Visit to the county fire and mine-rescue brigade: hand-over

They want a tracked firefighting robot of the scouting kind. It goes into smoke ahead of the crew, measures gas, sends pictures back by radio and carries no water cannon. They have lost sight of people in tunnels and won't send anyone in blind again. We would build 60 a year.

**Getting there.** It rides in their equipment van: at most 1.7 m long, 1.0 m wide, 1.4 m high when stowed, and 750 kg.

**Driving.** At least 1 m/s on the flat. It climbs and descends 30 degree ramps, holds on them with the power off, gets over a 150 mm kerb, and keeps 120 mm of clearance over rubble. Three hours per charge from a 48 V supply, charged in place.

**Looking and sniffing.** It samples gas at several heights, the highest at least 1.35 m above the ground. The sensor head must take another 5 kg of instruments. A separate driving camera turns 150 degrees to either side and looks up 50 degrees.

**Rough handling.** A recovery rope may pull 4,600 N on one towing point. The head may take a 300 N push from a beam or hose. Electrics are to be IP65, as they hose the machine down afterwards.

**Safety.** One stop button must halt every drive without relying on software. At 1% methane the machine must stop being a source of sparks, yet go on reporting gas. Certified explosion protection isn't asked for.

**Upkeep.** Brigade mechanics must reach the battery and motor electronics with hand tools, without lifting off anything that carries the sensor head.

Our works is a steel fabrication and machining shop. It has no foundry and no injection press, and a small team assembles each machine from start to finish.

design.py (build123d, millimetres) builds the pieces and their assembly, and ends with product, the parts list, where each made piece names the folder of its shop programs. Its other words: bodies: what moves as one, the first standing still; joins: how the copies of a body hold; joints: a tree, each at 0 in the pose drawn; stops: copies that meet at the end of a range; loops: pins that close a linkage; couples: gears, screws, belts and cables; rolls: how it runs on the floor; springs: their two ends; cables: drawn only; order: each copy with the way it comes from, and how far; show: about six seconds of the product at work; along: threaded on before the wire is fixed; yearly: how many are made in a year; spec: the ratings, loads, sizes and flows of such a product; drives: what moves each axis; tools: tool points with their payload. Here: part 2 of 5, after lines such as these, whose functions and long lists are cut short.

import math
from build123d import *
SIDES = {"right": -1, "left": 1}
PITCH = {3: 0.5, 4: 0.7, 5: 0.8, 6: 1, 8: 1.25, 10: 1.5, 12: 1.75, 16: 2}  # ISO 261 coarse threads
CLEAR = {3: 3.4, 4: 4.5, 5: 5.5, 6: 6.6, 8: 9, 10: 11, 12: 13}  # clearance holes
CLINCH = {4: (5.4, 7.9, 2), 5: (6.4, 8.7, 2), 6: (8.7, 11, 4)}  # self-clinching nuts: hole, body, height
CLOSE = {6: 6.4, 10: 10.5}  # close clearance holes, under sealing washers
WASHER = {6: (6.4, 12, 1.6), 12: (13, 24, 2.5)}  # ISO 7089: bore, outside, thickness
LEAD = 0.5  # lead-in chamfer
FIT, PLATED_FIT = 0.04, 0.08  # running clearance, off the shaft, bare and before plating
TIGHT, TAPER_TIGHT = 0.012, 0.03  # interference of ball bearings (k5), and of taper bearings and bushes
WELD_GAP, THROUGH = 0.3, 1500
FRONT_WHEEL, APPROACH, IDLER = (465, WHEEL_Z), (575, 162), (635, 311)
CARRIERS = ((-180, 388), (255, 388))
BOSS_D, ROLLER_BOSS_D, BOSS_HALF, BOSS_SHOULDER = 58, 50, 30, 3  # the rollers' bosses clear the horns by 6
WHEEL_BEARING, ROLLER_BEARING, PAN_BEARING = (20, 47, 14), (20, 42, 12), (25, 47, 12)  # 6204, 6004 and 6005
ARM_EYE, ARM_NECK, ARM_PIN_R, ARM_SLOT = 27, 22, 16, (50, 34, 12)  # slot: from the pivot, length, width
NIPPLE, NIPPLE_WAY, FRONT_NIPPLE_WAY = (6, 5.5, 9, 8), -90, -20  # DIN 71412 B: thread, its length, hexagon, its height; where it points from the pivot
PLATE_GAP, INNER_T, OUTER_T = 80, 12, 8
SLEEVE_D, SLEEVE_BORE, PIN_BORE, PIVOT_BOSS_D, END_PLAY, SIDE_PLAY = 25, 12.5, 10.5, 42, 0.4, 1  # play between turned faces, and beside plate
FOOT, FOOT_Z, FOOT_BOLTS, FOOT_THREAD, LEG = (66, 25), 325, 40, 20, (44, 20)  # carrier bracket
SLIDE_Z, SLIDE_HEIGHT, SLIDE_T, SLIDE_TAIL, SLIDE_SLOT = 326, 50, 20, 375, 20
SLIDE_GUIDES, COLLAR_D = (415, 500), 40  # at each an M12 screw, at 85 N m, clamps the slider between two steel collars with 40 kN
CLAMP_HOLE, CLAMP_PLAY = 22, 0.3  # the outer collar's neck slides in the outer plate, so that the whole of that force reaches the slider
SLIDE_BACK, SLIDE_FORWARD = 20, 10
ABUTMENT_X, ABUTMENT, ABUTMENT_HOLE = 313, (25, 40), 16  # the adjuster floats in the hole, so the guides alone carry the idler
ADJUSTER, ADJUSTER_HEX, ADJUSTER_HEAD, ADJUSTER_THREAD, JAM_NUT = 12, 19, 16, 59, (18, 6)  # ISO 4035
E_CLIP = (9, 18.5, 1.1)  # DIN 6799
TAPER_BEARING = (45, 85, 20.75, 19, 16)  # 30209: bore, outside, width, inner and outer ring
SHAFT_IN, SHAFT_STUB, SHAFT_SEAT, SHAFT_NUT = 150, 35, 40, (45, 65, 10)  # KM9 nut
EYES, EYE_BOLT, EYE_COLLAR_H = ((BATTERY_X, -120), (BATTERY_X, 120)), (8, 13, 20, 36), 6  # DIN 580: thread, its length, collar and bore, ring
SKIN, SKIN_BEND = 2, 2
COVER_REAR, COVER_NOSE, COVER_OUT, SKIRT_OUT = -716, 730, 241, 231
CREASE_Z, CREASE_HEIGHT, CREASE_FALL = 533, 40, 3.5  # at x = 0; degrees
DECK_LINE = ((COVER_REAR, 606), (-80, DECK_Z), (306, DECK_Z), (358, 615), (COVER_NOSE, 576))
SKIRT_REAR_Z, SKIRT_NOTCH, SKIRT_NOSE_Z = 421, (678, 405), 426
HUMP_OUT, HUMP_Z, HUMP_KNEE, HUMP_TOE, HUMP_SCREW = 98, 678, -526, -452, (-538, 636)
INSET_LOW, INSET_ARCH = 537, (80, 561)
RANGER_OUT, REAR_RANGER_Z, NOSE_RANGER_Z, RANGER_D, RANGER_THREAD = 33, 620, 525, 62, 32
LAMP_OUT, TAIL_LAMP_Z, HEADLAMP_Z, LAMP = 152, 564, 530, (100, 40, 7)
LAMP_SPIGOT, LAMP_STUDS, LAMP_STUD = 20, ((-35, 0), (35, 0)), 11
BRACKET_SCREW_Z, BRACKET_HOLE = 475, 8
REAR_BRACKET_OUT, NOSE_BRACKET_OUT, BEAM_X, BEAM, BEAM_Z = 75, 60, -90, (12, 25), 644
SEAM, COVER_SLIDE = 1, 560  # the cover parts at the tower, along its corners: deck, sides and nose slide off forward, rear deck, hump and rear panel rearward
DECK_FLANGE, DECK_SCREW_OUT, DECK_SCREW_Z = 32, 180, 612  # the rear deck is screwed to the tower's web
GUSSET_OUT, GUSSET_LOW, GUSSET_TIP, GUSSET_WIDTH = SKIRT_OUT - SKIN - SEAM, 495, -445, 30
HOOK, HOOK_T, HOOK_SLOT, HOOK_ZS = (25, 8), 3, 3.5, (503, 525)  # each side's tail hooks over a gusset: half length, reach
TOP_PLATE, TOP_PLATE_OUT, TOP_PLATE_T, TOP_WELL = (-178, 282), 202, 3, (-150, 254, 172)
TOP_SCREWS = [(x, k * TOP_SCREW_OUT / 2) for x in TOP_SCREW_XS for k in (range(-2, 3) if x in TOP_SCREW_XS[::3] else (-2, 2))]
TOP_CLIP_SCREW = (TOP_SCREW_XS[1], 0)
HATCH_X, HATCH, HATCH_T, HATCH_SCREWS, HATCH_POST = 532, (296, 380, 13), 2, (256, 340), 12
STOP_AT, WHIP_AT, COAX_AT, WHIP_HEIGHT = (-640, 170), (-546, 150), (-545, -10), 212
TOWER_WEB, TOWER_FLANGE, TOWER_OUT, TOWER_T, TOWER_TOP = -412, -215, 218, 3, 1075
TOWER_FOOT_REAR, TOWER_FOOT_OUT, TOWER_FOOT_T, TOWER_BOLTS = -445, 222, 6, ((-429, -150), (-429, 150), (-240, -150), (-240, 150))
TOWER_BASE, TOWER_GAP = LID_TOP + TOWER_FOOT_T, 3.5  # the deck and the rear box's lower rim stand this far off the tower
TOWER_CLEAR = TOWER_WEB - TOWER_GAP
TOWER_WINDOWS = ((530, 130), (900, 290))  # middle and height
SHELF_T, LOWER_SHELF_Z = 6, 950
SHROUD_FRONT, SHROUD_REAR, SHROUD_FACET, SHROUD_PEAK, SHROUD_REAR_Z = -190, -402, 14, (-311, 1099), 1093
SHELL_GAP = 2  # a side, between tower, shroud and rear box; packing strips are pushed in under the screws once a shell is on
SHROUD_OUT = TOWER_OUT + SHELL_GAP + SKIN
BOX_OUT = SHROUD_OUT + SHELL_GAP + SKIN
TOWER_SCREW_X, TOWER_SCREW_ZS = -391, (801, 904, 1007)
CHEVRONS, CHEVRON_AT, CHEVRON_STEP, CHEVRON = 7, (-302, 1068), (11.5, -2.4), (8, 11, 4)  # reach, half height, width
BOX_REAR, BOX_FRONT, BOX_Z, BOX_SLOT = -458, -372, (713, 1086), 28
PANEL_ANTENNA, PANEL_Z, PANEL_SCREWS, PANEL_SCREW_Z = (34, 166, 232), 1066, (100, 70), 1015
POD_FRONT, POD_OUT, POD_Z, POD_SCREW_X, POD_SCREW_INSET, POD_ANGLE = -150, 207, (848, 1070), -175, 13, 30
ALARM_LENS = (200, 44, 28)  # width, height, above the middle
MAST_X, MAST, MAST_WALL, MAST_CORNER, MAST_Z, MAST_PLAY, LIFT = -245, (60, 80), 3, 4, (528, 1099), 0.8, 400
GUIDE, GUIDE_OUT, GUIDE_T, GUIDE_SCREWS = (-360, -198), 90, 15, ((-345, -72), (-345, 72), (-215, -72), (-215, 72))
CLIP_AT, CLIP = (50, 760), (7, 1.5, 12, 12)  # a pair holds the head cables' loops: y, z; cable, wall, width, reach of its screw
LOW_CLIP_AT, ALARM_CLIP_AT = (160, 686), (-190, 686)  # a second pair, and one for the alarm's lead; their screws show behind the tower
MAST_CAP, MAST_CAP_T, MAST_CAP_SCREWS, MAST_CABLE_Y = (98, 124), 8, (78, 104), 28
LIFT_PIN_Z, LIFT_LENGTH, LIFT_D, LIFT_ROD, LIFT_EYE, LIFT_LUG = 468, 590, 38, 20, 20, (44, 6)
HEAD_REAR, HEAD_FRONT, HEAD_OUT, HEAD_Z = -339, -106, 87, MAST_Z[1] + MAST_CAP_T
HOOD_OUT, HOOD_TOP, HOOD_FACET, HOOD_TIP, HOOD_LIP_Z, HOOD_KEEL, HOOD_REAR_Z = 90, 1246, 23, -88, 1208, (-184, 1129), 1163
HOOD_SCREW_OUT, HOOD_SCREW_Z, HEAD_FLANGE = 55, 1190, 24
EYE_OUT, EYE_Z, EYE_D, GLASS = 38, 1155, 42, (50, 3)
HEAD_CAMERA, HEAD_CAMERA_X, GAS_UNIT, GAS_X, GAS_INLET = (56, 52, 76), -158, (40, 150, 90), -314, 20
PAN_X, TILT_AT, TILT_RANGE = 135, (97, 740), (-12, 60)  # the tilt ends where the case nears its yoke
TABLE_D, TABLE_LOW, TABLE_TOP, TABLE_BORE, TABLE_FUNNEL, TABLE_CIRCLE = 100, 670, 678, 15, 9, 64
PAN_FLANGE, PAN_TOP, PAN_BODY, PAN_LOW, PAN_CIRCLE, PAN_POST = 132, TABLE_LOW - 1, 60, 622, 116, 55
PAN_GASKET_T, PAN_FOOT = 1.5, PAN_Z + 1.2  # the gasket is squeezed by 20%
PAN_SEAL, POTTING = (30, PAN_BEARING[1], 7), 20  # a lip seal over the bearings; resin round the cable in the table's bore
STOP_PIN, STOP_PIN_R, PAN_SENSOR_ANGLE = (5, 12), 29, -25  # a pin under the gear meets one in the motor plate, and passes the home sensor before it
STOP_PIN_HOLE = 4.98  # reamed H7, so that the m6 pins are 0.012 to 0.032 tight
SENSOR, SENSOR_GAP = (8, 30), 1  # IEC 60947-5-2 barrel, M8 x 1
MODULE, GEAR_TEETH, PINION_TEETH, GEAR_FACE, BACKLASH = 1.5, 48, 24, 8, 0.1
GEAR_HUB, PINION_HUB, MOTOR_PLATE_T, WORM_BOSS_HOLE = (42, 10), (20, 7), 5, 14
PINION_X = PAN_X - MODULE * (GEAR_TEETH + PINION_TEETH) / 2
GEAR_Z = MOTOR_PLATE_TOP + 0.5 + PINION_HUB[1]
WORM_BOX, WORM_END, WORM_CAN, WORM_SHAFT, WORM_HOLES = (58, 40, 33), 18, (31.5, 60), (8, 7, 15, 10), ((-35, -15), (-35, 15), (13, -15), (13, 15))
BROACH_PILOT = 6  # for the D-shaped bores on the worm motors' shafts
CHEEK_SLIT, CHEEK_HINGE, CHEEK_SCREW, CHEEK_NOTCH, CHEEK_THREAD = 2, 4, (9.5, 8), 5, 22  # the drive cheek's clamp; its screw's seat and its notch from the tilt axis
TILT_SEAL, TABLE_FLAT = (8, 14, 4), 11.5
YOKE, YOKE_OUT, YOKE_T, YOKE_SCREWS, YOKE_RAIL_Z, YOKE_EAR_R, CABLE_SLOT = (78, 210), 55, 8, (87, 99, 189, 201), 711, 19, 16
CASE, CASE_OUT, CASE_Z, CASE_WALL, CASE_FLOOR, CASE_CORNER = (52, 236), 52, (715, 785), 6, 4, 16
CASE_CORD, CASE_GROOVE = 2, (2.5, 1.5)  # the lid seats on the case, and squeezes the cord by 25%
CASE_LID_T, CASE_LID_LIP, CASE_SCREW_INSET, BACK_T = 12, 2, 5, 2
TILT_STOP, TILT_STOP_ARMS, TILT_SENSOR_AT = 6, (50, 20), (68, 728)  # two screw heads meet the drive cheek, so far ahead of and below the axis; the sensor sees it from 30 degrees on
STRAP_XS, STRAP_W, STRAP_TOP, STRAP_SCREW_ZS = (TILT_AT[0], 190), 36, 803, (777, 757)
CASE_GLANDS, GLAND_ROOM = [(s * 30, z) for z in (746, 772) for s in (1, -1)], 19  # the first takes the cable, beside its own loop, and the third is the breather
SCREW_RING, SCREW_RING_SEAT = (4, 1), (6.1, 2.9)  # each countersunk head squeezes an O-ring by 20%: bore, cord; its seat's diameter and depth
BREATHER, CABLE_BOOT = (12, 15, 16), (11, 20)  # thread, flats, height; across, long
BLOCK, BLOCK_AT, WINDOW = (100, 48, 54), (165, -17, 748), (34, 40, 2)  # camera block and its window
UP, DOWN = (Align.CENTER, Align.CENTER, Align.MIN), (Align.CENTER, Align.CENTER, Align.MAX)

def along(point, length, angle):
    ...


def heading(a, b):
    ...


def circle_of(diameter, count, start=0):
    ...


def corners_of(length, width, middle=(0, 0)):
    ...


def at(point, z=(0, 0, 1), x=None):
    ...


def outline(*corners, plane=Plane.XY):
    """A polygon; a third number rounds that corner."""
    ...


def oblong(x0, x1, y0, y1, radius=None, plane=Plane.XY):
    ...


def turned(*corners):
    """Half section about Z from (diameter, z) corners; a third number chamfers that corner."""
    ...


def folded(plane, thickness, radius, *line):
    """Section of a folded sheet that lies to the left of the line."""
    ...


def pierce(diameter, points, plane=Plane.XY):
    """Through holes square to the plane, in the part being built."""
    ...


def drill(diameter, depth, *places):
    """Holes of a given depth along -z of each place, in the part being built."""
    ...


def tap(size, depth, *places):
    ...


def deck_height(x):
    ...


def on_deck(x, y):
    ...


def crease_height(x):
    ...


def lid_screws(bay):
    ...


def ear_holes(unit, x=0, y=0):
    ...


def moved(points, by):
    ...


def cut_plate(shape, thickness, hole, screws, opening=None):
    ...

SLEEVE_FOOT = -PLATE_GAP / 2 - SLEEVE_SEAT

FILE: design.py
def make_carrier_leg():
    with BuildPart() as leg:
        with BuildSketch():
            add(oblong(-LEG[0] / 2, LEG[0] / 2, FOOT_Z + FOOT[1] / 2 - CARRIERS[0][1], 0))
            Circle(ROLLER_BOSS_D / 2 + 0.02, mode=Mode.SUBTRACT)
        extrude(amount=LEG[1])
    return leg.part


def slider_blank():
    low, high, neck = SLIDE_Z - SLIDE_HEIGHT / 2, SLIDE_Z + SLIDE_HEIGHT / 2, SLIDE_GUIDES[1] + SLIDE_BACK + 30
    with BuildPart() as blank:
        with BuildSketch():
            add(outline((SLIDE_TAIL, low, 4), (neck, low, 30), (IDLER[0] - BOSS_D / 2, IDLER[1] - ARM_NECK, 30), (IDLER[0], IDLER[1] - ARM_NECK), (IDLER[0], IDLER[1] + ARM_NECK),
                        (IDLER[0] - BOSS_D / 2, IDLER[1] + ARM_NECK, 30), (neck, high, 30), (SLIDE_TAIL, high, 4)))
            with Locations(IDLER):
                Circle(BOSS_D / 2 + 0.02, mode=Mode.SUBTRACT)
        extrude(amount=SLIDE_T)
    return blank.part


def slider_slot(x):
    with BuildSketch() as slot:
        with Locations((x + (SLIDE_BACK - SLIDE_FORWARD) / 2, SLIDE_Z)):
            SlotCenterToCenter(SLIDE_BACK + SLIDE_FORWARD, SLIDE_SLOT)
    return slot.sketch


def make_slider():
    blank = slider_blank()
    with BuildPart() as slider:
        add(blank)
        for x in SLIDE_GUIDES:
            extrude(slider_slot(x), SLIDE_T, mode=Mode.SUBTRACT)
        drill(ADJUSTER, SLIDE_GUIDES[0] - SLIDE_TAIL, at((SLIDE_TAIL, SLIDE_Z, SLIDE_T / 2), (-1, 0, 0)))
    return slider.part


def make_slider_collar():
    """It stands in a counterbore of the inner plate, and its nose guides the slider's slot."""
    spigot, nose, foot, face, tip = SLEEVE_D - PLATED_FIT, SLIDE_SLOT - PLATED_FIT, SLEEVE_FOOT + LEAD, -SLIDE_T / 2, SLIDE_T / 2 - SIDE_PLAY
    with BuildPart() as collar:
        revolve(turned((SLEEVE_BORE, foot, LEAD), (spigot, foot, 0.3), (spigot, -PLATE_GAP / 2), (COLLAR_D, -PLATE_GAP / 2, LEAD), (COLLAR_D, face, LEAD), (nose, face),
                       (nose, tip, 1), (SLEEVE_BORE, tip, LEAD)), Axis.Z)
    return collar.part


CLAMP_END = PLATE_GAP / 2 + OUTER_T


def make_slider_clamp():
    neck, face, shoulder = CLAMP_HOLE - CLAMP_PLAY, SLIDE_T / 2, PLATE_GAP / 2 - SIDE_PLAY
    with BuildPart() as collar:
        revolve(turned((SLEEVE_BORE, face, LEAD), (COLLAR_D, face, LEAD), (COLLAR_D, shoulder, LEAD), (neck, shoulder), (neck, CLAMP_END, 1), (SLEEVE_BORE, CLAMP_END, LEAD)), Axis.Z)
    return collar.part


def make_abutment():
    with BuildPart() as block:
        Box(*ABUTMENT, PLATE_GAP)
        pierce(ABUTMENT_HOLE, [(0, 0)], Plane.YZ)
        tap(10, FOOT_THREAD, *[at((0, 0, s * PLATE_GAP / 2), (0, 0, s)) for s in (-1, 1)])
    return block.part


ADJUSTER_X = ABUTMENT_X + ABUTMENT[0] / 2 + WASHER[ADJUSTER][2]
CLIP_Z = -2 * WASHER[ADJUSTER][2] - ABUTMENT[0] - 0.6
CLIP_GROOVE, ADJUSTER_PILOT, ADJUSTER_TIP = CLIP_Z - E_CLIP[2] - 0.05, ADJUSTER - 0.1, ADJUSTER_HEAD + ADJUSTER_THREAD


def make_adjuster():
    pilot, groove, tip = ADJUSTER_PILOT, CLIP_GROOVE, ADJUSTER_TIP
    with BuildPart() as screw:
        revolve(turned((0, groove - 3), (pilot, groove - 3, LEAD), (pilot, groove), (E_CLIP[0], groove), (E_CLIP[0], CLIP_Z), (pilot, CLIP_Z), (pilot, 0),
                       (ADJUSTER, 0), (ADJUSTER, tip, 1), (0, tip)), Axis.Z)
        with BuildSketch():
            RegularPolygon(ADJUSTER_HEX / 2, 6, major_radius=False)
        extrude(amount=ADJUSTER_HEAD)
    return screw.part


# Cover
def cover_side(s):
    crease = Plane((0, 0, CREASE_Z), (0, 1, 0), (*along((0, 0), 1, -CREASE_FALL)[:1], 0, along((0, 0), 1, -CREASE_FALL)[1]))
    line = [(s * SKIRT_OUT, -200), (s * SKIRT_OUT, -CREASE_HEIGHT), (s * COVER_OUT, 0), (s * COVER_OUT, 200)]
    tail = COVER_REAR + SEAM
    edge = outline((tail, SKIRT_REAR_Z), SKIRT_NOTCH, (SKIRT_NOTCH[0], SKIRT_NOSE_Z), (COVER_NOSE, SKIRT_NOSE_Z), *DECK_LINE[:0:-1], (tail, deck_height(tail)), plane=Plane.XZ)
    with BuildPart() as side:
        extrude(folded(crease, SKIN, SKIN_BEND, *line[::s]), 800, both=True)
        extrude(edge, COVER_OUT + 10, both=True, mode=Mode.INTERSECT)
        pierce(CLOSE[6], [(BEAM_X, BEAM_Z)], Plane.XZ)
        pierce(BRACKET_HOLE, [(BEAM_X, BRACKET_SCREW_Z)], Plane.XZ)
    return side.part


def make_right_cover_side():
    return cover_side(-1)


def make_left_cover_side():
    return cover_side(1)


def hatch_screws():
    return [on_deck(HATCH_X, 0) * Pos(*point) for point in corners_of(*HATCH_SCREWS)]


def make_deck():
    line = [(x, deck_height(x)) for x in (COVER_NOSE, *[c[0] for c in DECK_LINE[-2:0:-1]], TOWER_WEB + SEAM)]
    with BuildPart() as deck:
        extrude(folded(Plane.XZ, SKIN, SKIN_BEND, *line), COVER_OUT - SKIN, both=True)
        for opening in (oblong(COVER_REAR, SHROUD_FRONT - SKIN, -TOWER_OUT - TOWER_GAP, TOWER_OUT + TOWER_GAP, 2), oblong(*TOP_WELL[:2], -TOP_WELL[2], TOP_WELL[2], 10)):
            extrude(opening, HOOD_TOP, mode=Mode.SUBTRACT)
        with BuildSketch(Plane(on_deck(HATCH_X, 0))):
            RectangleRounded(HATCH_SCREWS[0] - 30, HATCH_SCREWS[1] - 30, 15)
        extrude(amount=-SKIN, mode=Mode.SUBTRACT)
        drill(CLINCH[5][0], SKIN, *[on_deck(*point) for point in TOP_SCREWS], *hatch_screws())
    return deck.part


def make_rear_deck():
    knee = deck_height(TOWER_WEB)
    with BuildPart() as deck:
        extrude(folded(Plane.XZ, SKIN, SKIN_BEND, (TOWER_WEB, knee - DECK_FLANGE), (TOWER_WEB, knee), DECK_LINE[0]), COVER_OUT - SKIN - SEAM, both=True)
        extrude(oblong(COVER_REAR - 20, HUMP_KNEE + 20, 14 - HUMP_OUT, HUMP_OUT - 14, 10), HOOD_TOP, mode=Mode.SUBTRACT)
        drill(CLINCH[6][0], SKIN, *[at((TOWER_WEB, y, z), (1, 0, 0)) for y, z in pair(DECK_SCREW_OUT, DECK_SCREW_Z)])
        drill(22.3, SKIN, on_deck(*STOP_AT))  # 22 mm push button, IEC 60947-5-1
        drill(12.3, SKIN, on_deck(*WHIP_AT))
    return deck.part


def make_rear_gusset():
    edge, drop = COVER_REAR + GUSSET_WIDTH, SKIN / math.cos(math.radians(heading(*DECK_LINE[:2])))
    rear, tip = deck_height(COVER_REAR) - drop, deck_height(GUSSET_TIP) - drop
    with BuildPart() as gusset:
        extrude(outline((COVER_REAR, GUSSET_LOW), (edge, GUSSET_LOW, 3), (edge, rear - 2 * GUSSET_WIDTH, 10), (GUSSET_TIP, tip - GUSSET_WIDTH / 2, 3), (GUSSET_TIP, tip), (COVER_REAR, rear)), SKIN)
    return gusset.part


def make_cover_hook():
    """Its back lies on the cover's side, and its finger points rearward, with a lead-in."""
    half, reach = HOOK
    with BuildPart() as hook:
        extrude(outline((0, 0), (half, 0), (half, reach, 2), (-half, reach), (-half, reach - SKIN), (10 - half, HOOK_SLOT), (0, HOOK_SLOT)), HOOK_T / 2, both=True)
    return hook.part


def cover_section(x, low):
    """The left half of the cover's outline across the robot, from the skirt up to the deck."""
    return [(SKIRT_OUT, low), (SKIRT_OUT, crease_height(x) - CREASE_HEIGHT), (COVER_OUT, crease_height(x)), (COVER_OUT, deck_height(x))]


def both_sides(half):
    return [*half, *[(-y, *rest) for y, *rest in half[::-1]]]


def pair(y, z):
    return [(-y, z), (y, z)]


def fitting_holes(ranger_z, lamp_z):
    """Holes for a pair of rangers and a pair of lamps, in the panel being built."""
    pierce(RANGER_THREAD + 0.3, pair(RANGER_OUT, ranger_z))
    pierce(LAMP_SPIGOT + 0.3, pair(LAMP_OUT, lamp_z))
    pierce(CLEAR[4], [point for lamp in pair(LAMP_OUT, lamp_z) for point in moved(LAMP_STUDS, lamp)])


def make_rear_panel():
    with BuildPart() as panel:
        extrude(outline(*both_sides(cover_section(COVER_REAR, SKIRT_REAR_Z) + [(HUMP_OUT, DECK_LINE[0][1]), (HUMP_OUT, HUMP_Z)])), SKIN)
        fitting_holes(REAR_RANGER_Z, TAIL_LAMP_Z)
        pierce(BRACKET_HOLE, pair(REAR_BRACKET_OUT, BRACKET_SCREW_Z))
    return panel.part


def make_inset_panel():
    half = [INSET_ARCH, (HUMP_OUT, INSET_LOW), *cover_section(COVER_REAR, INSET_LOW)[:1], *cover_section(COVER_REAR, INSET_LOW)[2:], (HUMP_OUT, DECK_LINE[0][1]), (HUMP_OUT, HUMP_Z)]
    with BuildPart() as panel:
        extrude(outline(*both_sides(half)), SKIN)
        fitting_holes(REAR_RANGER_Z, TAIL_LAMP_Z)
    return panel.part


def make_nose_panel():
    with BuildPart() as panel:
        extrude(outline(*both_sides(cover_section(COVER_NOSE, SKIRT_NOSE_Z))), SKIN)
        fitting_holes(NOSE_RANGER_Z, HEADLAMP_Z)
        pierce(BRACKET_HOLE, pair(NOSE_BRACKET_OUT, BRACKET_SCREW_Z))
    return panel.part


HUMP_LINE = ((HUMP_TOE, deck_height(HUMP_TOE)), (HUMP_KNEE, HUMP_Z), (COVER_REAR, HUMP_Z))


def make_hump_top():
    toe = along(HUMP_LINE[0], 1.4 * SKIN, heading(*HUMP_LINE[:2]))
    with BuildPart() as top:
        extrude(folded(Plane.XZ, SKIN, SKIN_BEND, toe, *HUMP_LINE[1:]), HUMP_OUT - SKIN, both=True)
        pierce(12.3, [COAX_AT])
    return top.part


def make_hump_side():
    with BuildPart() as side:
        extrude(outline(DECK_LINE[0], HUMP_LINE[0], (*HUMP_LINE[1], SKIN + SKIN_BEND), HUMP_LINE[2]), SKIN)
        pierce(CLINCH[5][0], [HUMP_SCREW])
    return side.part


def make_deck_beam():
    with BuildPart() as beam:
        Box(*BEAM, 2 * (COVER_OUT - SKIN))
        tap(5, 12, *[at((0, 0, s * (COVER_OUT - SKIN)), (0, 0, s)) for s in (-1, 1)])
    return beam.part


def make_top_plate():
    line = [(x, deck_height(x)) for x in (TOP_PLATE[0], DECK_LINE[1][0], TOP_PLATE[1])]
    with BuildPart() as plate:
        extrude(folded(Plane.XZ, TOP_PLATE_T, SKIN + SKIN_BEND, *line), TOP_PLATE_OUT, both=True)
        drill(CLEAR[5], TOP_PLATE_T, *[on_deck(*point) * Pos(0, 0, TOP_PLATE_T) for point in [*TOP_SCREWS, TOP_CLIP_SCREW]])
        pierce(PAN_BODY + WELD_GAP, [(PAN_X, 0)])
        pierce(CLEAR[5], moved(PAN_SCREWS, (PAN_X, 0)))
    return plate.part


def pan(length, width, depths, t):
    """A tray whose outer face lies on z = 0, with four rims toward -z: two ends, then two sides."""
    with BuildPart() as tray:
        extrude(folded(Plane.XZ, t, t, (length / 2, -depths[1]), (length / 2, 0), (-length / 2, 0), (-length / 2, -depths[0])), width / 2 - 2 * t - 0.25, both=True)
        extrude(folded(Plane.YZ, t, t, (width / 2, -depths[2]), (width / 2, 0), (-width / 2, 0), (-width / 2, -depths[2])), length / 2 - 2 * t - 0.25, both=True)
    return tray.part


def make_hatch():
    tray = pan(*HATCH[:2], [HATCH[2]] * 3, HATCH_T)
    with BuildPart() as hatch:
        add(tray)
        pierce(CLEAR[5], corners_of(*HATCH_SCREWS))
    return hatch.part


# Tower
def make_tower_foot():
    with BuildPart() as foot:
        extrude(oblong(TOWER_FOOT_REAR, TOWER_FLANGE, -TOWER_FOOT_OUT, TOWER_FOOT_OUT, 3), TOWER_FOOT_T)
        pierce(CLEAR[8], TOWER_BOLTS)
        pierce(22, [(x, y) for x, y in lid_screws("Drive") if TOWER_FOOT_REAR < x < TOWER_FLANGE])
    return foot.part


def make_lift_lug():
    half, height = LIFT_LUG[0] / 2, LIFT_PIN_Z - TOWER_BASE
    with BuildPart() as lug:
        extrude(outline((-half, -height), (half, -height), (half - 8, 15, 10), (8 - half, 15, 10)), LIFT_LUG[1])
        pierce(10.3, [(0, 0)])
    return lug.part


CLIP_SCREWS, LOW_CLIP_SCREWS = [pair(y + CLIP[3], z) for y, z in (CLIP_AT, LOW_CLIP_AT)]


def make_tower_frame():
    line = ((TOWER_FLANGE, TOWER_OUT), (TOWER_WEB, TOWER_OUT), (TOWER_WEB, -TOWER_OUT), (TOWER_FLANGE, -TOWER_OUT))
    with BuildPart() as frame:
        extrude(folded(Plane.XY.offset(TOWER_BASE), TOWER_T, TOWER_T, *line), TOWER_TOP - TOWER_BASE)
        for z, height in TOWER_WINDOWS[:1]:
            extrude(oblong(-150, 150, z - height / 2, z + height / 2, 20, Plane.YZ.offset(TOWER_WEB)), TOWER_T, mode=Mode.SUBTRACT)
        for z, height in TOWER_WINDOWS:
            extrude(oblong(TOWER_WEB + 50, TOWER_FLANGE - 30, z - height / 2, z + height / 2, 20, Plane.XZ), TOWER_OUT, both=True, mode=Mode.SUBTRACT)
        pierce(CLINCH[6][0], [(TOWER_SCREW_X, z) for z in TOWER_SCREW_ZS], Plane.XZ)
        pierce(CLINCH[5][0], CLIP_SCREWS, Plane.YZ)
        pierce(CLEAR[5], LOW_CLIP_SCREWS + moved([ALARM_CLIP_AT], (-CLIP[3], 0)), Plane.YZ)
        pierce(BRACKET_HOLE, pair(DECK_SCREW_OUT, DECK_SCREW_Z), Plane.YZ)
    return frame.part


def shelf(rear, out, corner):
    front, facet = SHROUD_FRONT - 3 * SKIN, SHROUD_FACET + 6
    with BuildPart() as plate:
        extrude(outline((rear, -out, corner), (front - facet, -out), (front, facet - out), (front, out - facet), (front - facet, out), (rear, out, corner)), SHELF_T)
        extrude(oblong(MAST_X - MAST[0] / 2 - 3, MAST_X + MAST[0] / 2 + 3, -MAST[1] / 2 - 3, MAST[1] / 2 + 3, 4), SHELF_T, mode=Mode.SUBTRACT)
        pierce(6, GUIDE_SCREWS)
    return plate.part


def make_upper_shelf():
    return shelf(TOWER_WEB, TOWER_OUT, 2 * TOWER_T)


def make_lower_shelf():
    return shelf(TOWER_WEB + TOWER_T, TOWER_OUT - TOWER_T, 2 * TOWER_T)


def guide_outline():
    return oblong(*GUIDE, -GUIDE_OUT, GUIDE_OUT, 8)


def guide_window():
    x, y = (MAST[0] + MAST_PLAY) / 2, (MAST[1] + MAST_PLAY) / 2
    return oblong(MAST_X - x, MAST_X + x, -y, y, MAST_CORNER - 0.5)


def make_mast_guide():
    with BuildPart() as guide:
        extrude(guide_outline(), GUIDE_T)
        extrude(guide_window(), GUIDE_T, mode=Mode.SUBTRACT)
        pierce(CLEAR[6], GUIDE_SCREWS)
    return guide.part


def make_mast():
    with BuildPart() as mast:
        with BuildSketch(Plane.XY.offset(MAST_Z[0])):
            RectangleRounded(*MAST, MAST_CORNER)
            RectangleRounded(MAST[0] - 2 * MAST_WALL, MAST[1] - 2 * MAST_WALL, MAST_CORNER - MAST_WALL, mode=Mode.SUBTRACT)
        extrude(amount=MAST_Z[1] - MAST_Z[0])
        pierce(10, [(0, LIFT_PIN_Z + LIFT_LENGTH)], Plane.YZ)
    return mast.part


def make_mast_cap():
    with BuildPart() as plate:
        extrude(oblong(-MAST_CAP[0] / 2, MAST_CAP[0] / 2, -MAST_CAP[1] / 2, MAST_CAP[1] / 2, 6), MAST_CAP_T)
        pierce(5, corners_of(*MAST_CAP_SCREWS))
        pierce(12, [(0, s * MAST_CABLE_Y) for s in (-1, 1)])  # M12 x 1.5 glands, EN 62444
    return plate.part


POD_MIDDLE = sum(POD_Z) / 2
ALARM_CABLE, ALARM_GROMMET = (0, POD_Z[0] + 26), (20, 15, 24)  # hole, bore, rim

def make_shroud():
    side = [(SHROUD_REAR, -SHROUD_OUT), (SHROUD_FRONT - SHROUD_FACET, -SHROUD_OUT), (SHROUD_FRONT, SHROUD_FACET - SHROUD_OUT)]
    knee, low, top = SHROUD_FRONT - SHROUD_FACET - 2 * SKIN, deck_height(SHROUD_FRONT) + SHELL_GAP, TOWER_TOP + SHELF_T
    edge = outline((SHROUD_REAR, deck_height(SHROUD_REAR) + SHELL_GAP), (knee, low), (SHROUD_FRONT + 1, low), (SHROUD_FRONT + 1, top), (knee, top),
                   SHROUD_PEAK, (SHROUD_REAR, SHROUD_REAR_Z), plane=Plane.XZ)
    reach, half, width = CHEVRON
    with BuildPart() as shroud:
        extrude(folded(Plane.XY, SKIN, SKIN_BEND, *side, *[(x, -y) for x, y in side[::-1]]), HOOD_TOP)
        extrude(edge, SHROUD_OUT + 1, both=True, mode=Mode.INTERSECT)
        with BuildSketch(Plane.XZ):
            with Locations(*[Pos(CHEVRON_AT[0] + k * CHEVRON_STEP[0], CHEVRON_AT[1] + k * CHEVRON_STEP[1]) * Rot(0, 0, heading((0, 0), CHEVRON_STEP)) for k in range(CHEVRONS)]):
                Polygon((-reach / 2, -half), (width - reach / 2, -half), (width + reach / 2, 0), (width - reach / 2, half), (-reach / 2, half), (reach / 2, 0), align=None)
        extrude(amount=SHROUD_OUT, both=True, mode=Mode.SUBTRACT)
        pierce(CLEAR[6], [(TOWER_SCREW_X, z) for z in TOWER_SCREW_ZS], Plane.XZ)
        pierce(CLINCH[5][0], ear_holes("Alarm", 0, POD_MIDDLE), Plane.YZ)
        pierce(ALARM_GROMMET[0], [ALARM_CABLE], Plane.YZ)
    return shroud.part


BOX_MIDDLE = sum(BOX_Z) / 2


def make_rear_box():
    """Its x runs down the tower and its z rearward."""
    depth = BOX_FRONT - BOX_REAR
    tray = pan(BOX_Z[1] - BOX_Z[0], 2 * BOX_OUT, (depth, TOWER_CLEAR - BOX_REAR, depth), SKIN)
    with BuildPart() as box:
        add(tray)
        with BuildSketch(Plane.XZ):
            with Locations(*[(BOX_MIDDLE - z, BOX_REAR - TOWER_SCREW_X + 3) for z in TOWER_SCREW_ZS]):
                SlotOverall(BOX_SLOT, CLEAR[6], rotation=90)
        extrude(amount=BOX_OUT, both=True, mode=Mode.SUBTRACT)
        for s in SIDES.values():  # the upper rim passes between the shroud's sides
            notch = oblong(s * TOWER_OUT, s * BOX_OUT, -depth, BOX_REAR - SHROUD_REAR + SHELL_GAP, plane=Plane.YZ.offset(BOX_MIDDLE - BOX_Z[1]))
            extrude(notch, SKIN, dir=(1, 0, 0), mode=Mode.SUBTRACT)
        pierce(CLEAR[5], corners_of(*PANEL_SCREWS[::-1], (BOX_MIDDLE - PANEL_SCREW_Z, 0)))
    return box.part


def make_packing_strip():
    end = (BOX_FRONT - SHROUD_REAR) / 2
    return cut_plate(oblong(SHROUD_REAR, BOX_FRONT, TOWER_SCREW_ZS[0] - end, TOWER_SCREW_ZS[-1] + end, 5), SHELL_GAP, BRACKET_HOLE, [(TOWER_SCREW_X, z) for z in TOWER_SCREW_ZS])


def make_alarm_pod():
    """Its x runs up the tower and its z forward."""
    height = POD_Z[1] - POD_Z[0]
    tray = pan(height, 2 * POD_OUT, [POD_FRONT - SHROUD_FRONT - LEAD] * 3, SKIN)
    with BuildPart() as pod:
        add(tray)
        pierce(CLEAR[4], [(s * (height / 2 - POD_SCREW_INSET), POD_SCREW_X - POD_FRONT) for s in (-1, 1)], Plane.XZ)
        with BuildSketch():  # lens window and sound slots
            with Locations((ALARM_LENS[2], 0)):
                RectangleRounded(ALARM_LENS[1] + 2, ALARM_LENS[0] + 2, 6)
            with Locations((-35, 0)):
                with GridLocations(0, 14, 1, 13):
                    SlotOverall(40, 5)
        extrude(amount=-SKIN, mode=Mode.SUBTRACT)
    return pod.part


def make_pod_angle():
    half = (POD_Z[1] - POD_Z[0]) / 2
    with BuildPart() as angle:
        extrude(folded(Plane.XY, SKIN, SKIN_BEND, (0, POD_ANGLE), (0, 0), (POD_ANGLE, 0)), half - 5, both=True)
        pierce(CLINCH[4][0], [(POD_SCREW_X - SHROUD_FRONT, s * (half - POD_SCREW_INSET)) for s in (-1, 1)], Plane.XZ)
    return angle.part


# Head
HOOD_IN, HOOD_REAR = HOOD_TOP - SKIN, HEAD_REAR - SKIN
HEAD_KNEE = HOOD_TOP - HOOD_FACET - 2 * SKIN
HOOD_TOP_SCREWS = [(HEAD_FRONT - HEAD_FLANGE + 9, s * HOOD_SCREW_OUT) for s in (-1, 1)]
HOOD_SEATS = [at((HEAD_REAR, y, z), (-1, 0, 0)) for y, z in pair(HOOD_SCREW_OUT, HOOD_SCREW_Z)] + [Pos(x, y, HOOD_IN) for x, y in HOOD_TOP_SCREWS]
HEAD_CAMERA_SCREWS = [(HEAD_CAMERA_X + i * 16, s * EYE_OUT) for s in (-1, 1) for i in (-1, 1)]
GAS_SCREWS = [(GAS_X, s * 45) for s in (-1, 1)]
HEAD_GLANDS = [(MAST_X, s * MAST_CABLE_Y) for s in (-1, 1)]


def make_head_tray():
    line = ((HEAD_REAR, HEAD_KNEE), (HEAD_REAR, HEAD_Z), (HEAD_FRONT, HEAD_Z), (HEAD_FRONT, HOOD_IN), (HEAD_FRONT - HEAD_FLANGE, HOOD_IN))
    with BuildPart() as tray:
        extrude(folded(Plane.XZ, SKIN, SKIN_BEND, *line), HEAD_OUT - SKIN, both=True)
        for size, points in ((CLEAR[5], corners_of(*MAST_CAP_SCREWS, (MAST_X, 0))), (CLEAR[4], HEAD_CAMERA_SCREWS + GAS_SCREWS), (13, HEAD_GLANDS), (GAS_INLET + 1, [(GAS_X, 0)])):
            drill(size, SKIN, *[Pos(x, y, HEAD_Z + SKIN) for x, y in points])
        drill(CLINCH[4][0], SKIN, *HOOD_SEATS)
        drill(EYE_D, SKIN, *[at((HEAD_FRONT, y, z), (1, 0, 0)) for y, z in pair(EYE_OUT, EYE_Z)])
    return tray.part


def make_head_side():
    corner = SKIN + SKIN_BEND
    with BuildPart() as side:
        extrude(outline((HEAD_REAR, HEAD_Z, corner), (HEAD_FRONT, HEAD_Z, corner), (HEAD_FRONT, HOOD_IN, corner), (HEAD_REAR + HOOD_IN - HEAD_KNEE, HOOD_IN), (HEAD_REAR, HEAD_KNEE)), SKIN)
    return side.part


HOOD_LINE = ((HOOD_TIP, HOOD_TOP), (HOOD_REAR + HOOD_FACET, HOOD_TOP), (HOOD_REAR, HOOD_TOP - HOOD_FACET), (HOOD_REAR, HOOD_REAR_Z))


def make_hood_top():
    with BuildPart() as hood:
        extrude(folded(Plane.XZ, SKIN, SKIN_BEND, *HOOD_LINE), HOOD_OUT - SKIN, both=True)
        pierce(CLEAR[4], pair(HOOD_SCREW_OUT, HOOD_SCREW_Z), Plane.YZ)
        pierce(CLEAR[4], HOOD_TOP_SCREWS)
    return hood.part


def make_hood_side():
    with BuildPart() as side:
        extrude(outline(HOOD_LINE[0], *[(*corner, SKIN + SKIN_BEND) for corner in HOOD_LINE[1:3]], HOOD_LINE[3], (*HOOD_KEEL, 3), (HOOD_TIP, HOOD_LIP_Z, 3)), SKIN)
    return side.part


# Deck camera
PAN_SHOULDER, PAN_SEAL_Z = PAN_SEAL[0], PAN_TOP - LEAD - PAN_SEAL[2]
PAN_SEATS = (PAN_LOW + PAN_BEARING[2], PAN_SEAL_Z - LEAD - PAN_BEARING[2])
PAN_SCREWS, PAN_SENSOR_AT = circle_of(PAN_CIRCLE, 4, 45), along((0, 0), STOP_PIN_R, PAN_SENSOR_ANGLE)


def make_pan_housing():
    seat = PAN_BEARING[1] - TIGHT
    with BuildPart() as housing:
        revolve(turned((seat, PAN_LOW, LEAD), (PAN_BODY, PAN_LOW, LEAD), (PAN_BODY, PAN_FOOT), (PAN_FLANGE, PAN_FOOT, LEAD), (PAN_FLANGE, PAN_TOP, 1), (seat, PAN_TOP, LEAD),
                       (seat, PAN_SEATS[1]), (seat - 5, PAN_SEATS[1]), (seat - 5, PAN_SEATS[0]), (seat, PAN_SEATS[0])), Axis.Z)
        pierce(CLEAR[5], PAN_SCREWS)
    return housing.part


def make_pan_gasket():
    with BuildPart() as washer:
        Cylinder(PAN_FLANGE / 2, PAN_GASKET_T, align=UP)
        pierce(PAN_BODY + 1, [(0, 0)])
        pierce(CLEAR[5], PAN_SCREWS)
    return washer.part


def make_turntable():
    shaft, stub, low, collar = PAN_BEARING[0] + TIGHT, PAN_BEARING[0] - FIT, GEAR_Z - GEAR_HUB[1], PAN_SEATS[1] + PAN_BEARING[2]
    with BuildPart() as table:
        revolve(turned((TABLE_BORE, low, 1), (stub, low, LEAD), (stub, PAN_LOW), (shaft, PAN_LOW + LEAD), (shaft, collar), (PAN_SHOULDER, collar, LEAD), (PAN_SHOULDER, TABLE_LOW),
                       (TABLE_D, TABLE_LOW, LEAD), (TABLE_D, TABLE_TOP, 1), (TABLE_BORE, TABLE_TOP, TABLE_FUNNEL)), Axis.Z)
        extrude(oblong(-stub / 2, stub / 2, TABLE_FLAT, stub, plane=Plane.XY.offset(low)), GEAR_HUB[1], mode=Mode.SUBTRACT)
        pierce(5, circle_of(TABLE_CIRCLE, 4, 45))
    return table.part


def involute(teeth):
    """Outline of a 20 degree spur gear with a tooth on +x."""
    pitch, pressure = MODULE * teeth / 2, math.radians(20)
    base, root, tip = pitch * math.cos(pressure), pitch - 1.25 * MODULE, pitch + MODULE

    def half_angle(radius):
        roll = math.acos(min(base / radius, 1))
        return math.degrees((math.pi * MODULE / 2 - BACKLASH) / (2 * pitch) + math.tan(pressure) - pressure - math.tan(roll) + roll)

    radii = (root, pitch - 0.3 * MODULE, tip)
    with BuildSketch() as gear:
        with BuildLine():
            for k in range(teeth):
                way = 360 * k / teeth
                rising, falling = [[along((0, 0), r, way + s * half_angle(r)) for r in radii] for s in (-1, 1)]
                ThreePointArc(*rising)
                Line(rising[-1], falling[-1])
                ThreePointArc(*falling[::-1])
                Line(falling[0], along((0, 0), root, way + 360 / teeth - half_angle(root)))
        make_face()
    return gear.sketch


def gear_blank(teeth, bore, hub, boss, lead):
    tip = MODULE * (teeth + 2)
    top = [(boss[0], GEAR_FACE), (boss[0], boss[1]), (bore, boss[1], lead)] if boss else [(bore, GEAR_FACE, lead)]
    return turned((bore, -hub[1], lead), (hub[0], -hub[1], LEAD), (hub[0], 0), (tip, 0), (tip, GEAR_FACE), *top)


PAN_GEAR_BLANK = (GEAR_TEETH, PAN_BEARING[0], GEAR_HUB, (PAN_SHOULDER, PAN_LOW - GEAR_Z))
PAN_PINION_BLANK = (PINION_TEETH, BROACH_PILOT, PINION_HUB, None, (WORM_SHAFT[0] - BROACH_PILOT) / 2 + 0.3)


def gear(teeth, bore, hub, boss=None, lead=LEAD, screw=4):
    with BuildPart() as wheel:
        revolve(gear_blank(teeth, bore, hub, boss, lead), Axis.Z)
        with BuildSketch():
            Circle(MODULE * teeth)
            add(involute(teeth), mode=Mode.SUBTRACT)
        extrude(amount=GEAR_FACE, mode=Mode.SUBTRACT)
        drill(screw, hub[0] / 2, at((0, hub[0] / 2, -hub[1] / 2), (0, 1, 0)))
    return wheel.part


def make_pan_gear():
    blank = gear(*PAN_GEAR_BLANK, screw=5)
    with BuildPart() as wheel:
        add(blank)
        pierce(STOP_PIN_HOLE, [(-STOP_PIN_R, 0)])
    return wheel.part


def d_bore():
    """The bore for a worm motor's shaft, its flat toward +y."""
    diameter, flat = WORM_SHAFT[0] + FIT, WORM_SHAFT[1] + FIT
    with BuildSketch() as bore:
        Circle(diameter / 2)
        with Locations((0, flat)):
            Rectangle(diameter, diameter, mode=Mode.SUBTRACT)
    return bore.sketch


def make_pan_pinion():
    blank = gear(*PAN_PINION_BLANK)
    with BuildPart() as pinion:
        add(blank)
        extrude(d_bore(), GEAR_FACE, both=True, mode=Mode.SUBTRACT)
    return pinion.part


def make_pan_motor_plate():
    shaft, half = PINION_X - PAN_X, PAN_CIRCLE / 2 * math.cos(math.radians(45)) + 10
    with BuildPart() as plate:
        extrude(outline((half, -half, 8), (half, half, 8), (-half, half, 8), (shaft - 45, 25, 8), (shaft - 45, -25, 8), (-half, -half, 8)), MOTOR_PLATE_T)
        pierce(GEAR_HUB[0] + 2, [(0, 0)])
        pierce(WORM_BOSS_HOLE, [(shaft, 0)])
        pierce(CLEAR[4], moved(WORM_HOLES, (shaft, 0)))
        pierce(CLEAR[5], PAN_SCREWS)
        pierce(STOP_PIN_HOLE, [(STOP_PIN_R, 0)])
        pierce(SENSOR[0], [PAN_SENSOR_AT])
    return plate.part


YOKE_SCREW_Z = TABLE_TOP + YOKE_T / 2


def make_yoke_base():
    with BuildPart() as base:
        with BuildSketch():
            add(oblong(*YOKE, -YOKE_OUT, YOKE_OUT))
            with Locations((YOKE[0], 0)):
                SlotCenterToCenter(2 * (PAN_X - YOKE[0]), CABLE_SLOT, mode=Mode.SUBTRACT)
        extrude(amount=YOKE_T)
        pierce(CLEAR[5], moved(circle_of(TABLE_CIRCLE, 4, 45), (PAN_X, 0)))
        tap(4, 10, *[at((x, s * YOKE_OUT, YOKE_T / 2), (0, s, 0)) for x in YOKE_SCREWS for s in (-1, 1)])
    return base.part


def yoke_cheek(bore, notched=False):
    x, z = TILT_AT
    with BuildPart() as cheek:
        with BuildSketch():
            add(outline((YOKE[0], TABLE_TOP - 3, 2), (YOKE[1], TABLE_TOP - 3, 2), (YOKE[1], YOKE_RAIL_Z, 2), (x + YOKE_EAR_R, YOKE_RAIL_Z, 4), (x + YOKE_EAR_R, z), (YOKE[0], z)))
            with Locations(TILT_AT):
                Circle(YOKE_EAR_R)
            with Locations((sum(YOKE) / 2, YOKE_RAIL_Z - 14)):
                SlotOverall(56, YOKE_T, mode=Mode.SUBTRACT)
            if notched:
                with Locations((x + CHEEK_NOTCH, z + CHEEK_SCREW[1])):
                    Rectangle(YOKE_EAR_R, YOKE_EAR_R, align=(Align.MIN, Align.MIN), mode=Mode.SUBTRACT)
        extrude(amount=YOKE_T)
        pierce(CLEAR[4], [(screw, YOKE_SCREW_Z) for screw in YOKE_SCREWS])
        pierce(bore, [TILT_AT])
    return cheek.part


def make_pivot_cheek():
    return yoke_cheek(10)


CHEEK_SCREW_AT, = moved([CHEEK_SCREW], TILT_AT)


def cheek_slit():
    with BuildSketch() as slit:
        with Locations((YOKE[0] + CHEEK_HINGE + YOKE_EAR_R, TILT_AT[1])):
            SlotOverall(2 * YOKE_EAR_R, CHEEK_SLIT)
    return slit.sketch


def make_drive_cheek():
    """A screw across the slit draws the ear's upper half down on the flat of the tilt shaft."""
    blank, seat = yoke_cheek(BROACH_PILOT, notched=True), at((*CHEEK_SCREW_AT, YOKE_T / 2), (0, 1, 0))
    with BuildPart() as cheek:
        add(blank)
        extrude(Pos(*TILT_AT) * d_bore(), YOKE_T, mode=Mode.SUBTRACT)
        tap(4, CHEEK_THREAD, seat)
        drill(CLEAR[4], CHEEK_SCREW[1], seat)
        extrude(cheek_slit(), YOKE_T, mode=Mode.SUBTRACT)
    return cheek.part


CASE_SCREWS = corners_of(CASE[1] - CASE[0] - 2 * CASE_SCREW_INSET, 2 * (CASE_OUT - CASE_SCREW_INSET), (sum(CASE) / 2, 0))
TILT_MOTOR_SCREWS = [(TILT_AT[0] - x, TILT_AT[1] + z) for x, z in WORM_HOLES]
BLOCK_SCREWS = [(BLOCK_AT[0] + s * 30, BLOCK_AT[1]) for s in (-1, 1)]
SUNK_HEAD, CASE_THREAD, WINDOW_SEAT = 9, 10, WINDOW[1] + 0.4  # the countersink suits ISO 10642 M4
CAP_HEAD = {3: (5.5, 2.5), 4: (7, 3), 5: (8.5, 4), 6: (10, 5), 8: (13, 6), 10: (16, 8), 12: (18, 10)}  # ISO 4762: head, key


def tilt_stops():
    """Where the two screws stand in the level case, so that their heads meet the cheek's rail and its rear edge at the ends of the tilt."""
    head = CAP_HEAD[TILT_STOP][0] / 2
    ends = ((TILT_AT[0] + TILT_STOP_ARMS[0], YOKE_RAIL_Z + head), (YOKE[0] - head, TILT_AT[1] - TILT_STOP_ARMS[1]))
    return [along(TILT_AT, math.dist(TILT_AT, end), heading(TILT_AT, end) - tilt) for end, tilt in zip(ends, TILT_RANGE)]


def case_outline():
    return oblong(*CASE, -CASE_OUT, CASE_OUT, 3, Plane.XY.offset(CASE_Z[0]))


def case_room():
    return oblong(CASE[0] + CASE_WALL, CASE[1] - CASE_WALL, CASE_WALL - CASE_OUT, CASE_OUT - CASE_WALL, CASE_CORNER, Plane.XY.offset(CASE_Z[0] + CASE_FLOOR))


def cord_line(grow=0):
    """The middle of the wall's top face, or a line so far outside it."""
    inset = CASE_WALL / 2 - grow
    return oblong(CASE[0] + inset, CASE[1] - inset, inset - CASE_OUT, CASE_OUT - inset, CASE_CORNER + CASE_WALL - inset, Plane.XY.offset(CASE_Z[1]))


def make_camera_case():
    with BuildPart() as case:
        extrude(case_outline(), CASE_Z[1] - CASE_Z[0])
        extrude(case_room(), CASE_Z[1] - CASE_Z[0], mode=Mode.SUBTRACT)
        extrude(cord_line(CASE_GROOVE[0] / 2) - cord_line(-CASE_GROOVE[0] / 2), CASE_GROOVE[1], dir=(0, 0, -1), mode=Mode.SUBTRACT)
        tap(4, CASE_THREAD, *[Pos(x, y, CASE_Z[1]) for x, y in CASE_SCREWS])
        drill(12, CASE_WALL + 3, *[at((CASE[0], y, z), (-1, 0, 0)) for y, z in CASE_GLANDS])
        drill(WINDOW[0], CASE_WALL + 1, at((CASE[1], *BLOCK_AT[1:]), (1, 0, 0)))
        drill(WINDOW_SEAT, WINDOW[2], at((CASE[1], *BLOCK_AT[1:]), (1, 0, 0)))
        drill(WORM_BOSS_HOLE, CASE_WALL, at((TILT_AT[0], CASE_OUT, TILT_AT[1]), (0, 1, 0)))
        drill(6, CASE_WALL, at((TILT_AT[0], -CASE_OUT, TILT_AT[1]), (0, -1, 0)))
        for diameter, points in ((TILT_STOP, tilt_stops()), (SENSOR[0], [TILT_SENSOR_AT])):
            drill(diameter, 2 * CASE_WALL, *[at((x, CASE_OUT, z), (0, 1, 0)) for x, z in points])
        pierce(5, list(zip(STRAP_XS, STRAP_SCREW_ZS)), Plane.XZ)
        sunk = [at((x, CASE_OUT, z), (0, 1, 0)) for x, z in TILT_MOTOR_SCREWS] + [at((x, y, CASE_Z[0]), (0, 0, -1)) for x, y in BLOCK_SCREWS]
        drill(CLEAR[4], CASE_WALL, *sunk)
        drill(*SCREW_RING_SEAT, *sunk)
        with Locations(*sunk):
            Cone(0, SUNK_HEAD / 2, SUNK_HEAD / 2, align=DOWN, mode=Mode.SUBTRACT)
    return case.part


def make_camera_lid():
    out = CASE_OUT + CASE_LID_LIP
    with BuildPart() as plate:
        with BuildSketch():
            add(oblong(CASE[0], CASE[1] + CASE_LID_LIP, -out, out, 4))
            with Locations(*[(x, s * (CASE_OUT + 5)) for x in STRAP_XS for s in (-1, 1)]):
                RectangleRounded(STRAP_W + 9, 10, 4, mode=Mode.SUBTRACT)
        extrude(amount=CASE_LID_T)
        pierce(CLEAR[4], CASE_SCREWS)
    return plate.part


def make_gland_plate():
    with BuildPart() as plate:
        extrude(oblong(-CASE_OUT, CASE_OUT, CASE_Z[0] + 3, CASE_Z[1] + CASE_LID_T, 4), BACK_T)
        pierce(GLAND_ROOM, CASE_GLANDS)  # the glands seat on the case itself
    return plate.part


def strap(screw_z, pivot=False):
    out = CASE_OUT + SKIN
    with BuildPart() as band:
        extrude(folded(Plane.YZ, SKIN, SKIN_BEND, (out, CASE_Z[0]), (out, STRAP_TOP), (-out, STRAP_TOP), (-out, CASE_Z[0])), STRAP_W / 2, both=True)
        pierce(CLEAR[5], [(0, screw_z)], Plane.XZ)
        if pivot:
            with BuildSketch(Plane.XZ.offset(-out)):  # open, to pass over the tilt shaft
                with Locations((0, CASE_Z[0])):
                    SlotCenterToCenter(2 * (TILT_AT[1] - CASE_Z[0]), WORM_SHAFT[0] + 1, rotation=90)
            extrude(amount=SKIN, mode=Mode.SUBTRACT)
            drill(6.2, SKIN, at((0, -out, TILT_AT[1]), (0, -1, 0)))
    return band.part


def make_rear_strap():
    return strap(STRAP_SCREW_ZS[0], pivot=True)


def make_front_strap():
    return strap(STRAP_SCREW_ZS[1])


# Standard parts
BUTTON_HEAD = {3: (5.7, 1.65, 2), 4: (7.6, 2.2, 2.5), 5: (9.5, 2.75, 3), 6: (10.5, 3.3, 4), 8: (14, 4.4, 5)}  # ISO 7380: head, height, key


def hexagon(flats, z=0):
    with BuildSketch(Plane.XY.offset(z)) as shape:
        RegularPolygon(flats / 2, 6, major_radius=False)
    return shape.sketch


def make_cap_screw(size, length):
    head, key = CAP_HEAD[size]
    with BuildPart() as screw:
        revolve(turned((0, -length), (size, -length, 0.5), (size, 0), (head, 0), (head, size, size / 10), (0, size)), Axis.Z)
        extrude(hexagon(key, 0.45 * size), size, mode=Mode.SUBTRACT)
    return screw.part


def make_button_screw(size, length):
    head, height, key = BUTTON_HEAD[size]
    with BuildPart() as screw:
        revolve(turned((0, -length), (size, -length, 0.4), (size, 0), (head, 0), (head, 0.15 * height), (0.8 * head, 0.65 * height), (1.25 * key, height), (0, height)), Axis.Z)
        extrude(hexagon(key, 0.4 * height), height, mode=Mode.SUBTRACT)
    return screw.part


def make_countersunk_screw(size, length):
    head = 2.24 * size
    with BuildPart() as screw:
        revolve(turned((0, -length), (size, -length, 0.4), (size, (size - head) / 2), (head, 0), (0, 0)), Axis.Z)
        extrude(hexagon(2.5), -1.7, mode=Mode.SUBTRACT)
    return screw.part


def make_set_screw(size, length):
    with BuildPart() as screw:
        revolve(turned((0, -length), (size, -length, 0.4), (size, 0), (0, 0)), Axis.Z)
        extrude(hexagon(size / 2), -size / 2, mode=Mode.SUBTRACT)
    return screw.part


def make_shoulder_screw():
    with BuildPart() as screw:
        revolve(turned((0, -9.5), (6, -9.5, 0.5), (6, 0), (8 - FIT, 0), (8 - FIT, 10), (13, 10), (13, 15.5, 0.6), (0, 15.5)), Axis.Z)
        extrude(hexagon(4, 12), 4, mode=Mode.SUBTRACT)
    return screw.part


def make_nut(size, flats, height, collar=0):
    with BuildPart() as nut:
        extrude(hexagon(flats), height)
        if collar:
            Cylinder(flats / 2 - 1, height + collar, align=UP)
        Hole(size / 2)
    return nut.part


def make_clinch_nut(size):
    hole, body, height = CLINCH[size]
    with BuildPart() as nut:
        revolve(turned((size, -0.9), (hole, -0.9), (hole, 0), (body, 0), (body, height), (size, height)), Axis.Z)
    return nut.part


def make_shaft_nut():
    thread, outside, height = SHAFT_NUT
    with BuildPart() as nut:
        revolve(turned((thread, 0), (outside, 0, 0.5), (outside, height - 3), (outside - 9, height), (thread, height)), Axis.Z)
        with PolarLocations(outside / 2, 4):
            Box(5, 6, height, align=UP, mode=Mode.SUBTRACT)
    return nut.part


def make_tube(bore, outside, height):
    with BuildPart() as tube:
        Cylinder(outside / 2, height, align=UP)
        Hole(bore / 2)
    return tube.part


def make_e_clip():
    groove, outside, thickness = E_CLIP
    with BuildPart() as clip:
        Cylinder(outside / 2, thickness, align=UP)
        Hole(groove / 2)
        Box(outside, 0.85 * groove, thickness, align=(Align.MIN, Align.CENTER, Align.MIN), mode=Mode.SUBTRACT)
    return clip.part


def make_dowel(diameter, length):
    with BuildPart() as pin:
        revolve(turned((0, 0), (diameter, 0, diameter / 10), (diameter, length, diameter / 10), (0, length)), Axis.Z)
    return pin.part


def make_spring_pin(diameter, length, wall=2):
    with BuildPart() as pin:
        with Locations((0, 0, -length / 2)):
            Cylinder(diameter / 2, length)
            chamfer(pin.edges().filter_by(GeomType.CIRCLE), 1.1 * wall, wall / 2)
            Hole(diameter / 2 - wall, length)
        Box(0.6 * wall, diameter, length, align=(Align.CENTER, Align.MAX, Align.MAX), mode=Mode.SUBTRACT)
    return pin.part


def make_o_ring(bore, cord):
    with BuildPart() as seal:
        Torus((bore + cord) / 2, cord / 2)
    return seal.part


def make_camera_cord():
    line = cord_line().faces()[0].outer_wire()
    with BuildPart() as cord:
        with BuildSketch(Plane(line.position_at(0), z_dir=line.tangent_at(0))):
            Circle(CASE_CORD / 2)
        sweep(path=line)
    return cord.part


def make_grease_nipple():
    thread, length, flats, height = NIPPLE
    with BuildPart() as head:
        revolve(turned((0, 0), (6, 0), (6, 5), (4.9, 6.4), (4.9, 7.8), (6.5, 8.8), (6.5, 9.9), (3.2, 12.5), (0, 12.5)), Axis.Z)
    with BuildPart() as nipple:
        revolve(turned((0, -length), (thread, -length, 0.6), (thread, 0), (0, 0)), Axis.Z)
        extrude(Rot(0, 0, 30) * hexagon(flats), height)
        with Locations(Pos(0, 0, 4.5) * Rot(0, 45, 0)):
            add(head.part)
        drill(2.5, length + 4.5, Pos(0, 0, 4.5))
    return nipple.part


def make_eye_bolt():
    thread, length, collar, outside = EYE_BOLT
    wire = (outside - collar) / 2
    with BuildPart() as bolt:
        Cylinder(thread / 2, length, align=DOWN)
        chamfer(bolt.faces().sort_by(Axis.Z)[0].edges(), PITCH[thread] * 0.6)
        Cylinder(collar / 2, 0.45 * EYE_COLLAR_H, align=UP)
        with Locations((0, 0, 0.45 * EYE_COLLAR_H)):
            Cone(0.49 * collar, 0.28 * wire, 0.55 * EYE_COLLAR_H, align=UP)
        with Locations(Location((0, 0, outside / 2), (90, 0, 0))):
            Torus((outside - wire) / 2, wire / 2)
    return bolt.part


def make_cable_clip():
    cable, wall, width, reach = CLIP
    with BuildPart() as clip:
        with BuildSketch(Plane.XZ):
            Rectangle(reach + 6, 2 * wall, align=(Align.MIN, Align.MIN))
            with Locations((0, cable / 2 + wall)):
                Circle(cable / 2 + wall)
                Circle(cable / 2, mode=Mode.SUBTRACT)
        extrude(amount=width / 2, both=True)
        pierce(5.3, [(reach, 0)])
    return clip.part


def make_key(key):
    with BuildPart() as bar:
        with BuildSketch():
            SlotOverall(key[2], key[0])
        extrude(amount=key[1])
    return bar.part


def make_standoff(size, flats, height):
    with BuildPart() as post:
        extrude(hexagon(flats), height)
        Cylinder(size / 2, size + 1, align=DOWN)
        drill(size, 2.4 * size, Pos(0, 0, height))
    return post.part


def make_pan_post():
    with BuildPart() as post:
        extrude(hexagon(8), PAN_POST)
        drill(5, 12, Pos(0, 0, PAN_POST), at((0, 0, 0), (0, 0, -1)))
    return post.part


def race(bearing):
    return bearing[0] + 0.32 * (bearing[1] - bearing[0])


def make_inner_ring(bearing):
    return make_tube(bearing[0], race(bearing), bearing[2])


def make_outer_ring(bearing):
    bore, outside, width = bearing
    shield, gap = outside - 0.25 * (outside - bore), race(bearing) + 0.1
    with BuildPart() as outer:
        revolve(turned((gap, 0.3), (shield, 0.3), (shield, 0), (outside, 0), (outside, width), (shield, width), (shield, width - 0.3), (gap, width - 0.3)), Axis.Z)
    return outer.part


def make_taper_cup():
    _, outside, _, _, width = TAPER_BEARING
    with BuildPart() as cup:
        revolve(turned((69.1, 0), (outside, 0, 1), (outside, width), (77.7, width)), Axis.Z)
    return cup.part


def make_taper_cone():
    bore, _, width, cone, cup = TAPER_BEARING
    with BuildPart() as rollers:  # inner ring, rollers and cage as one
        revolve(turned((bore, width - cone), (69.9, width - cone), (77.6, cup), (64, cup + 2), (64, width), (bore, width, 1)), Axis.Z)
    return rollers.part


def make_shaft_seal(bore, outside, width):
    section = outside - bore
    heel, skin, hollow = bore + section / 8, outside + 0.15, bore + section / 5  # the rubber skin is oversize
    with BuildPart() as seal:
        revolve(turned((heel, 0), (skin, 0, 0.4), (skin, width, 0.4), (outside - section / 4, width), (outside - section / 4, 0.3 * width), (hollow, 0.3 * width), (hollow, 0.95 * width),
                       (heel, 0.95 * width), (bore, 0.8 * width), (bore, 0.7 * width)), Axis.Z)
    return seal.part


def make_bush(bore, outside, length, flange, thickness):
    seat = outside + TAPER_TIGHT
    with BuildPart() as bush:
        revolve(turned((bore, thickness - length), (seat, thickness - length, 0.4), (seat, 0), (flange, 0), (flange, thickness), (bore, thickness)), Axis.Z)
    return bush.part


def make_grommet(hole, bore, rim, wall, flange=2):
    with BuildPart() as grommet:
        with Locations((0, 0, flange / 2), (0, 0, -wall - flange / 2)):
            Cylinder(rim / 2, flange)
        fillet(grommet.edges(), 0.4 * flange)
        Cylinder(hole / 2, wall, align=DOWN)
        pierce(bore, [(0, 0)])
        fillet(grommet.edges().filter_by(GeomType.CIRCLE).filter_by(lambda edge: abs(edge.radius - bore / 2) < 0.01), 0.2 * flange)
    return grommet.part


def make_gland(thread, flats, height, bore):
    with BuildPart() as gland:
        extrude(hexagon(flats), 4)
        revolve(turned((0, -8), (thread, -8), (thread, 6), (flats, 6), (flats, height, 3), (0, height)), Axis.Z)
        Hole(bore / 2)
    return gland.part


def make_breather():
    thread, flats, height = BREATHER
    with BuildPart() as plug:  # its membrane and the seal under its hexagon aren't drawn
        extrude(hexagon(flats), 4)
        revolve(turned((0, -8), (thread, -8), (thread, 7), (flats, 7), (flats, height, 2), (0, height)), Axis.Z)
        drill(thread / 2, 12, Pos(0, 0, 4))
    return plug.part
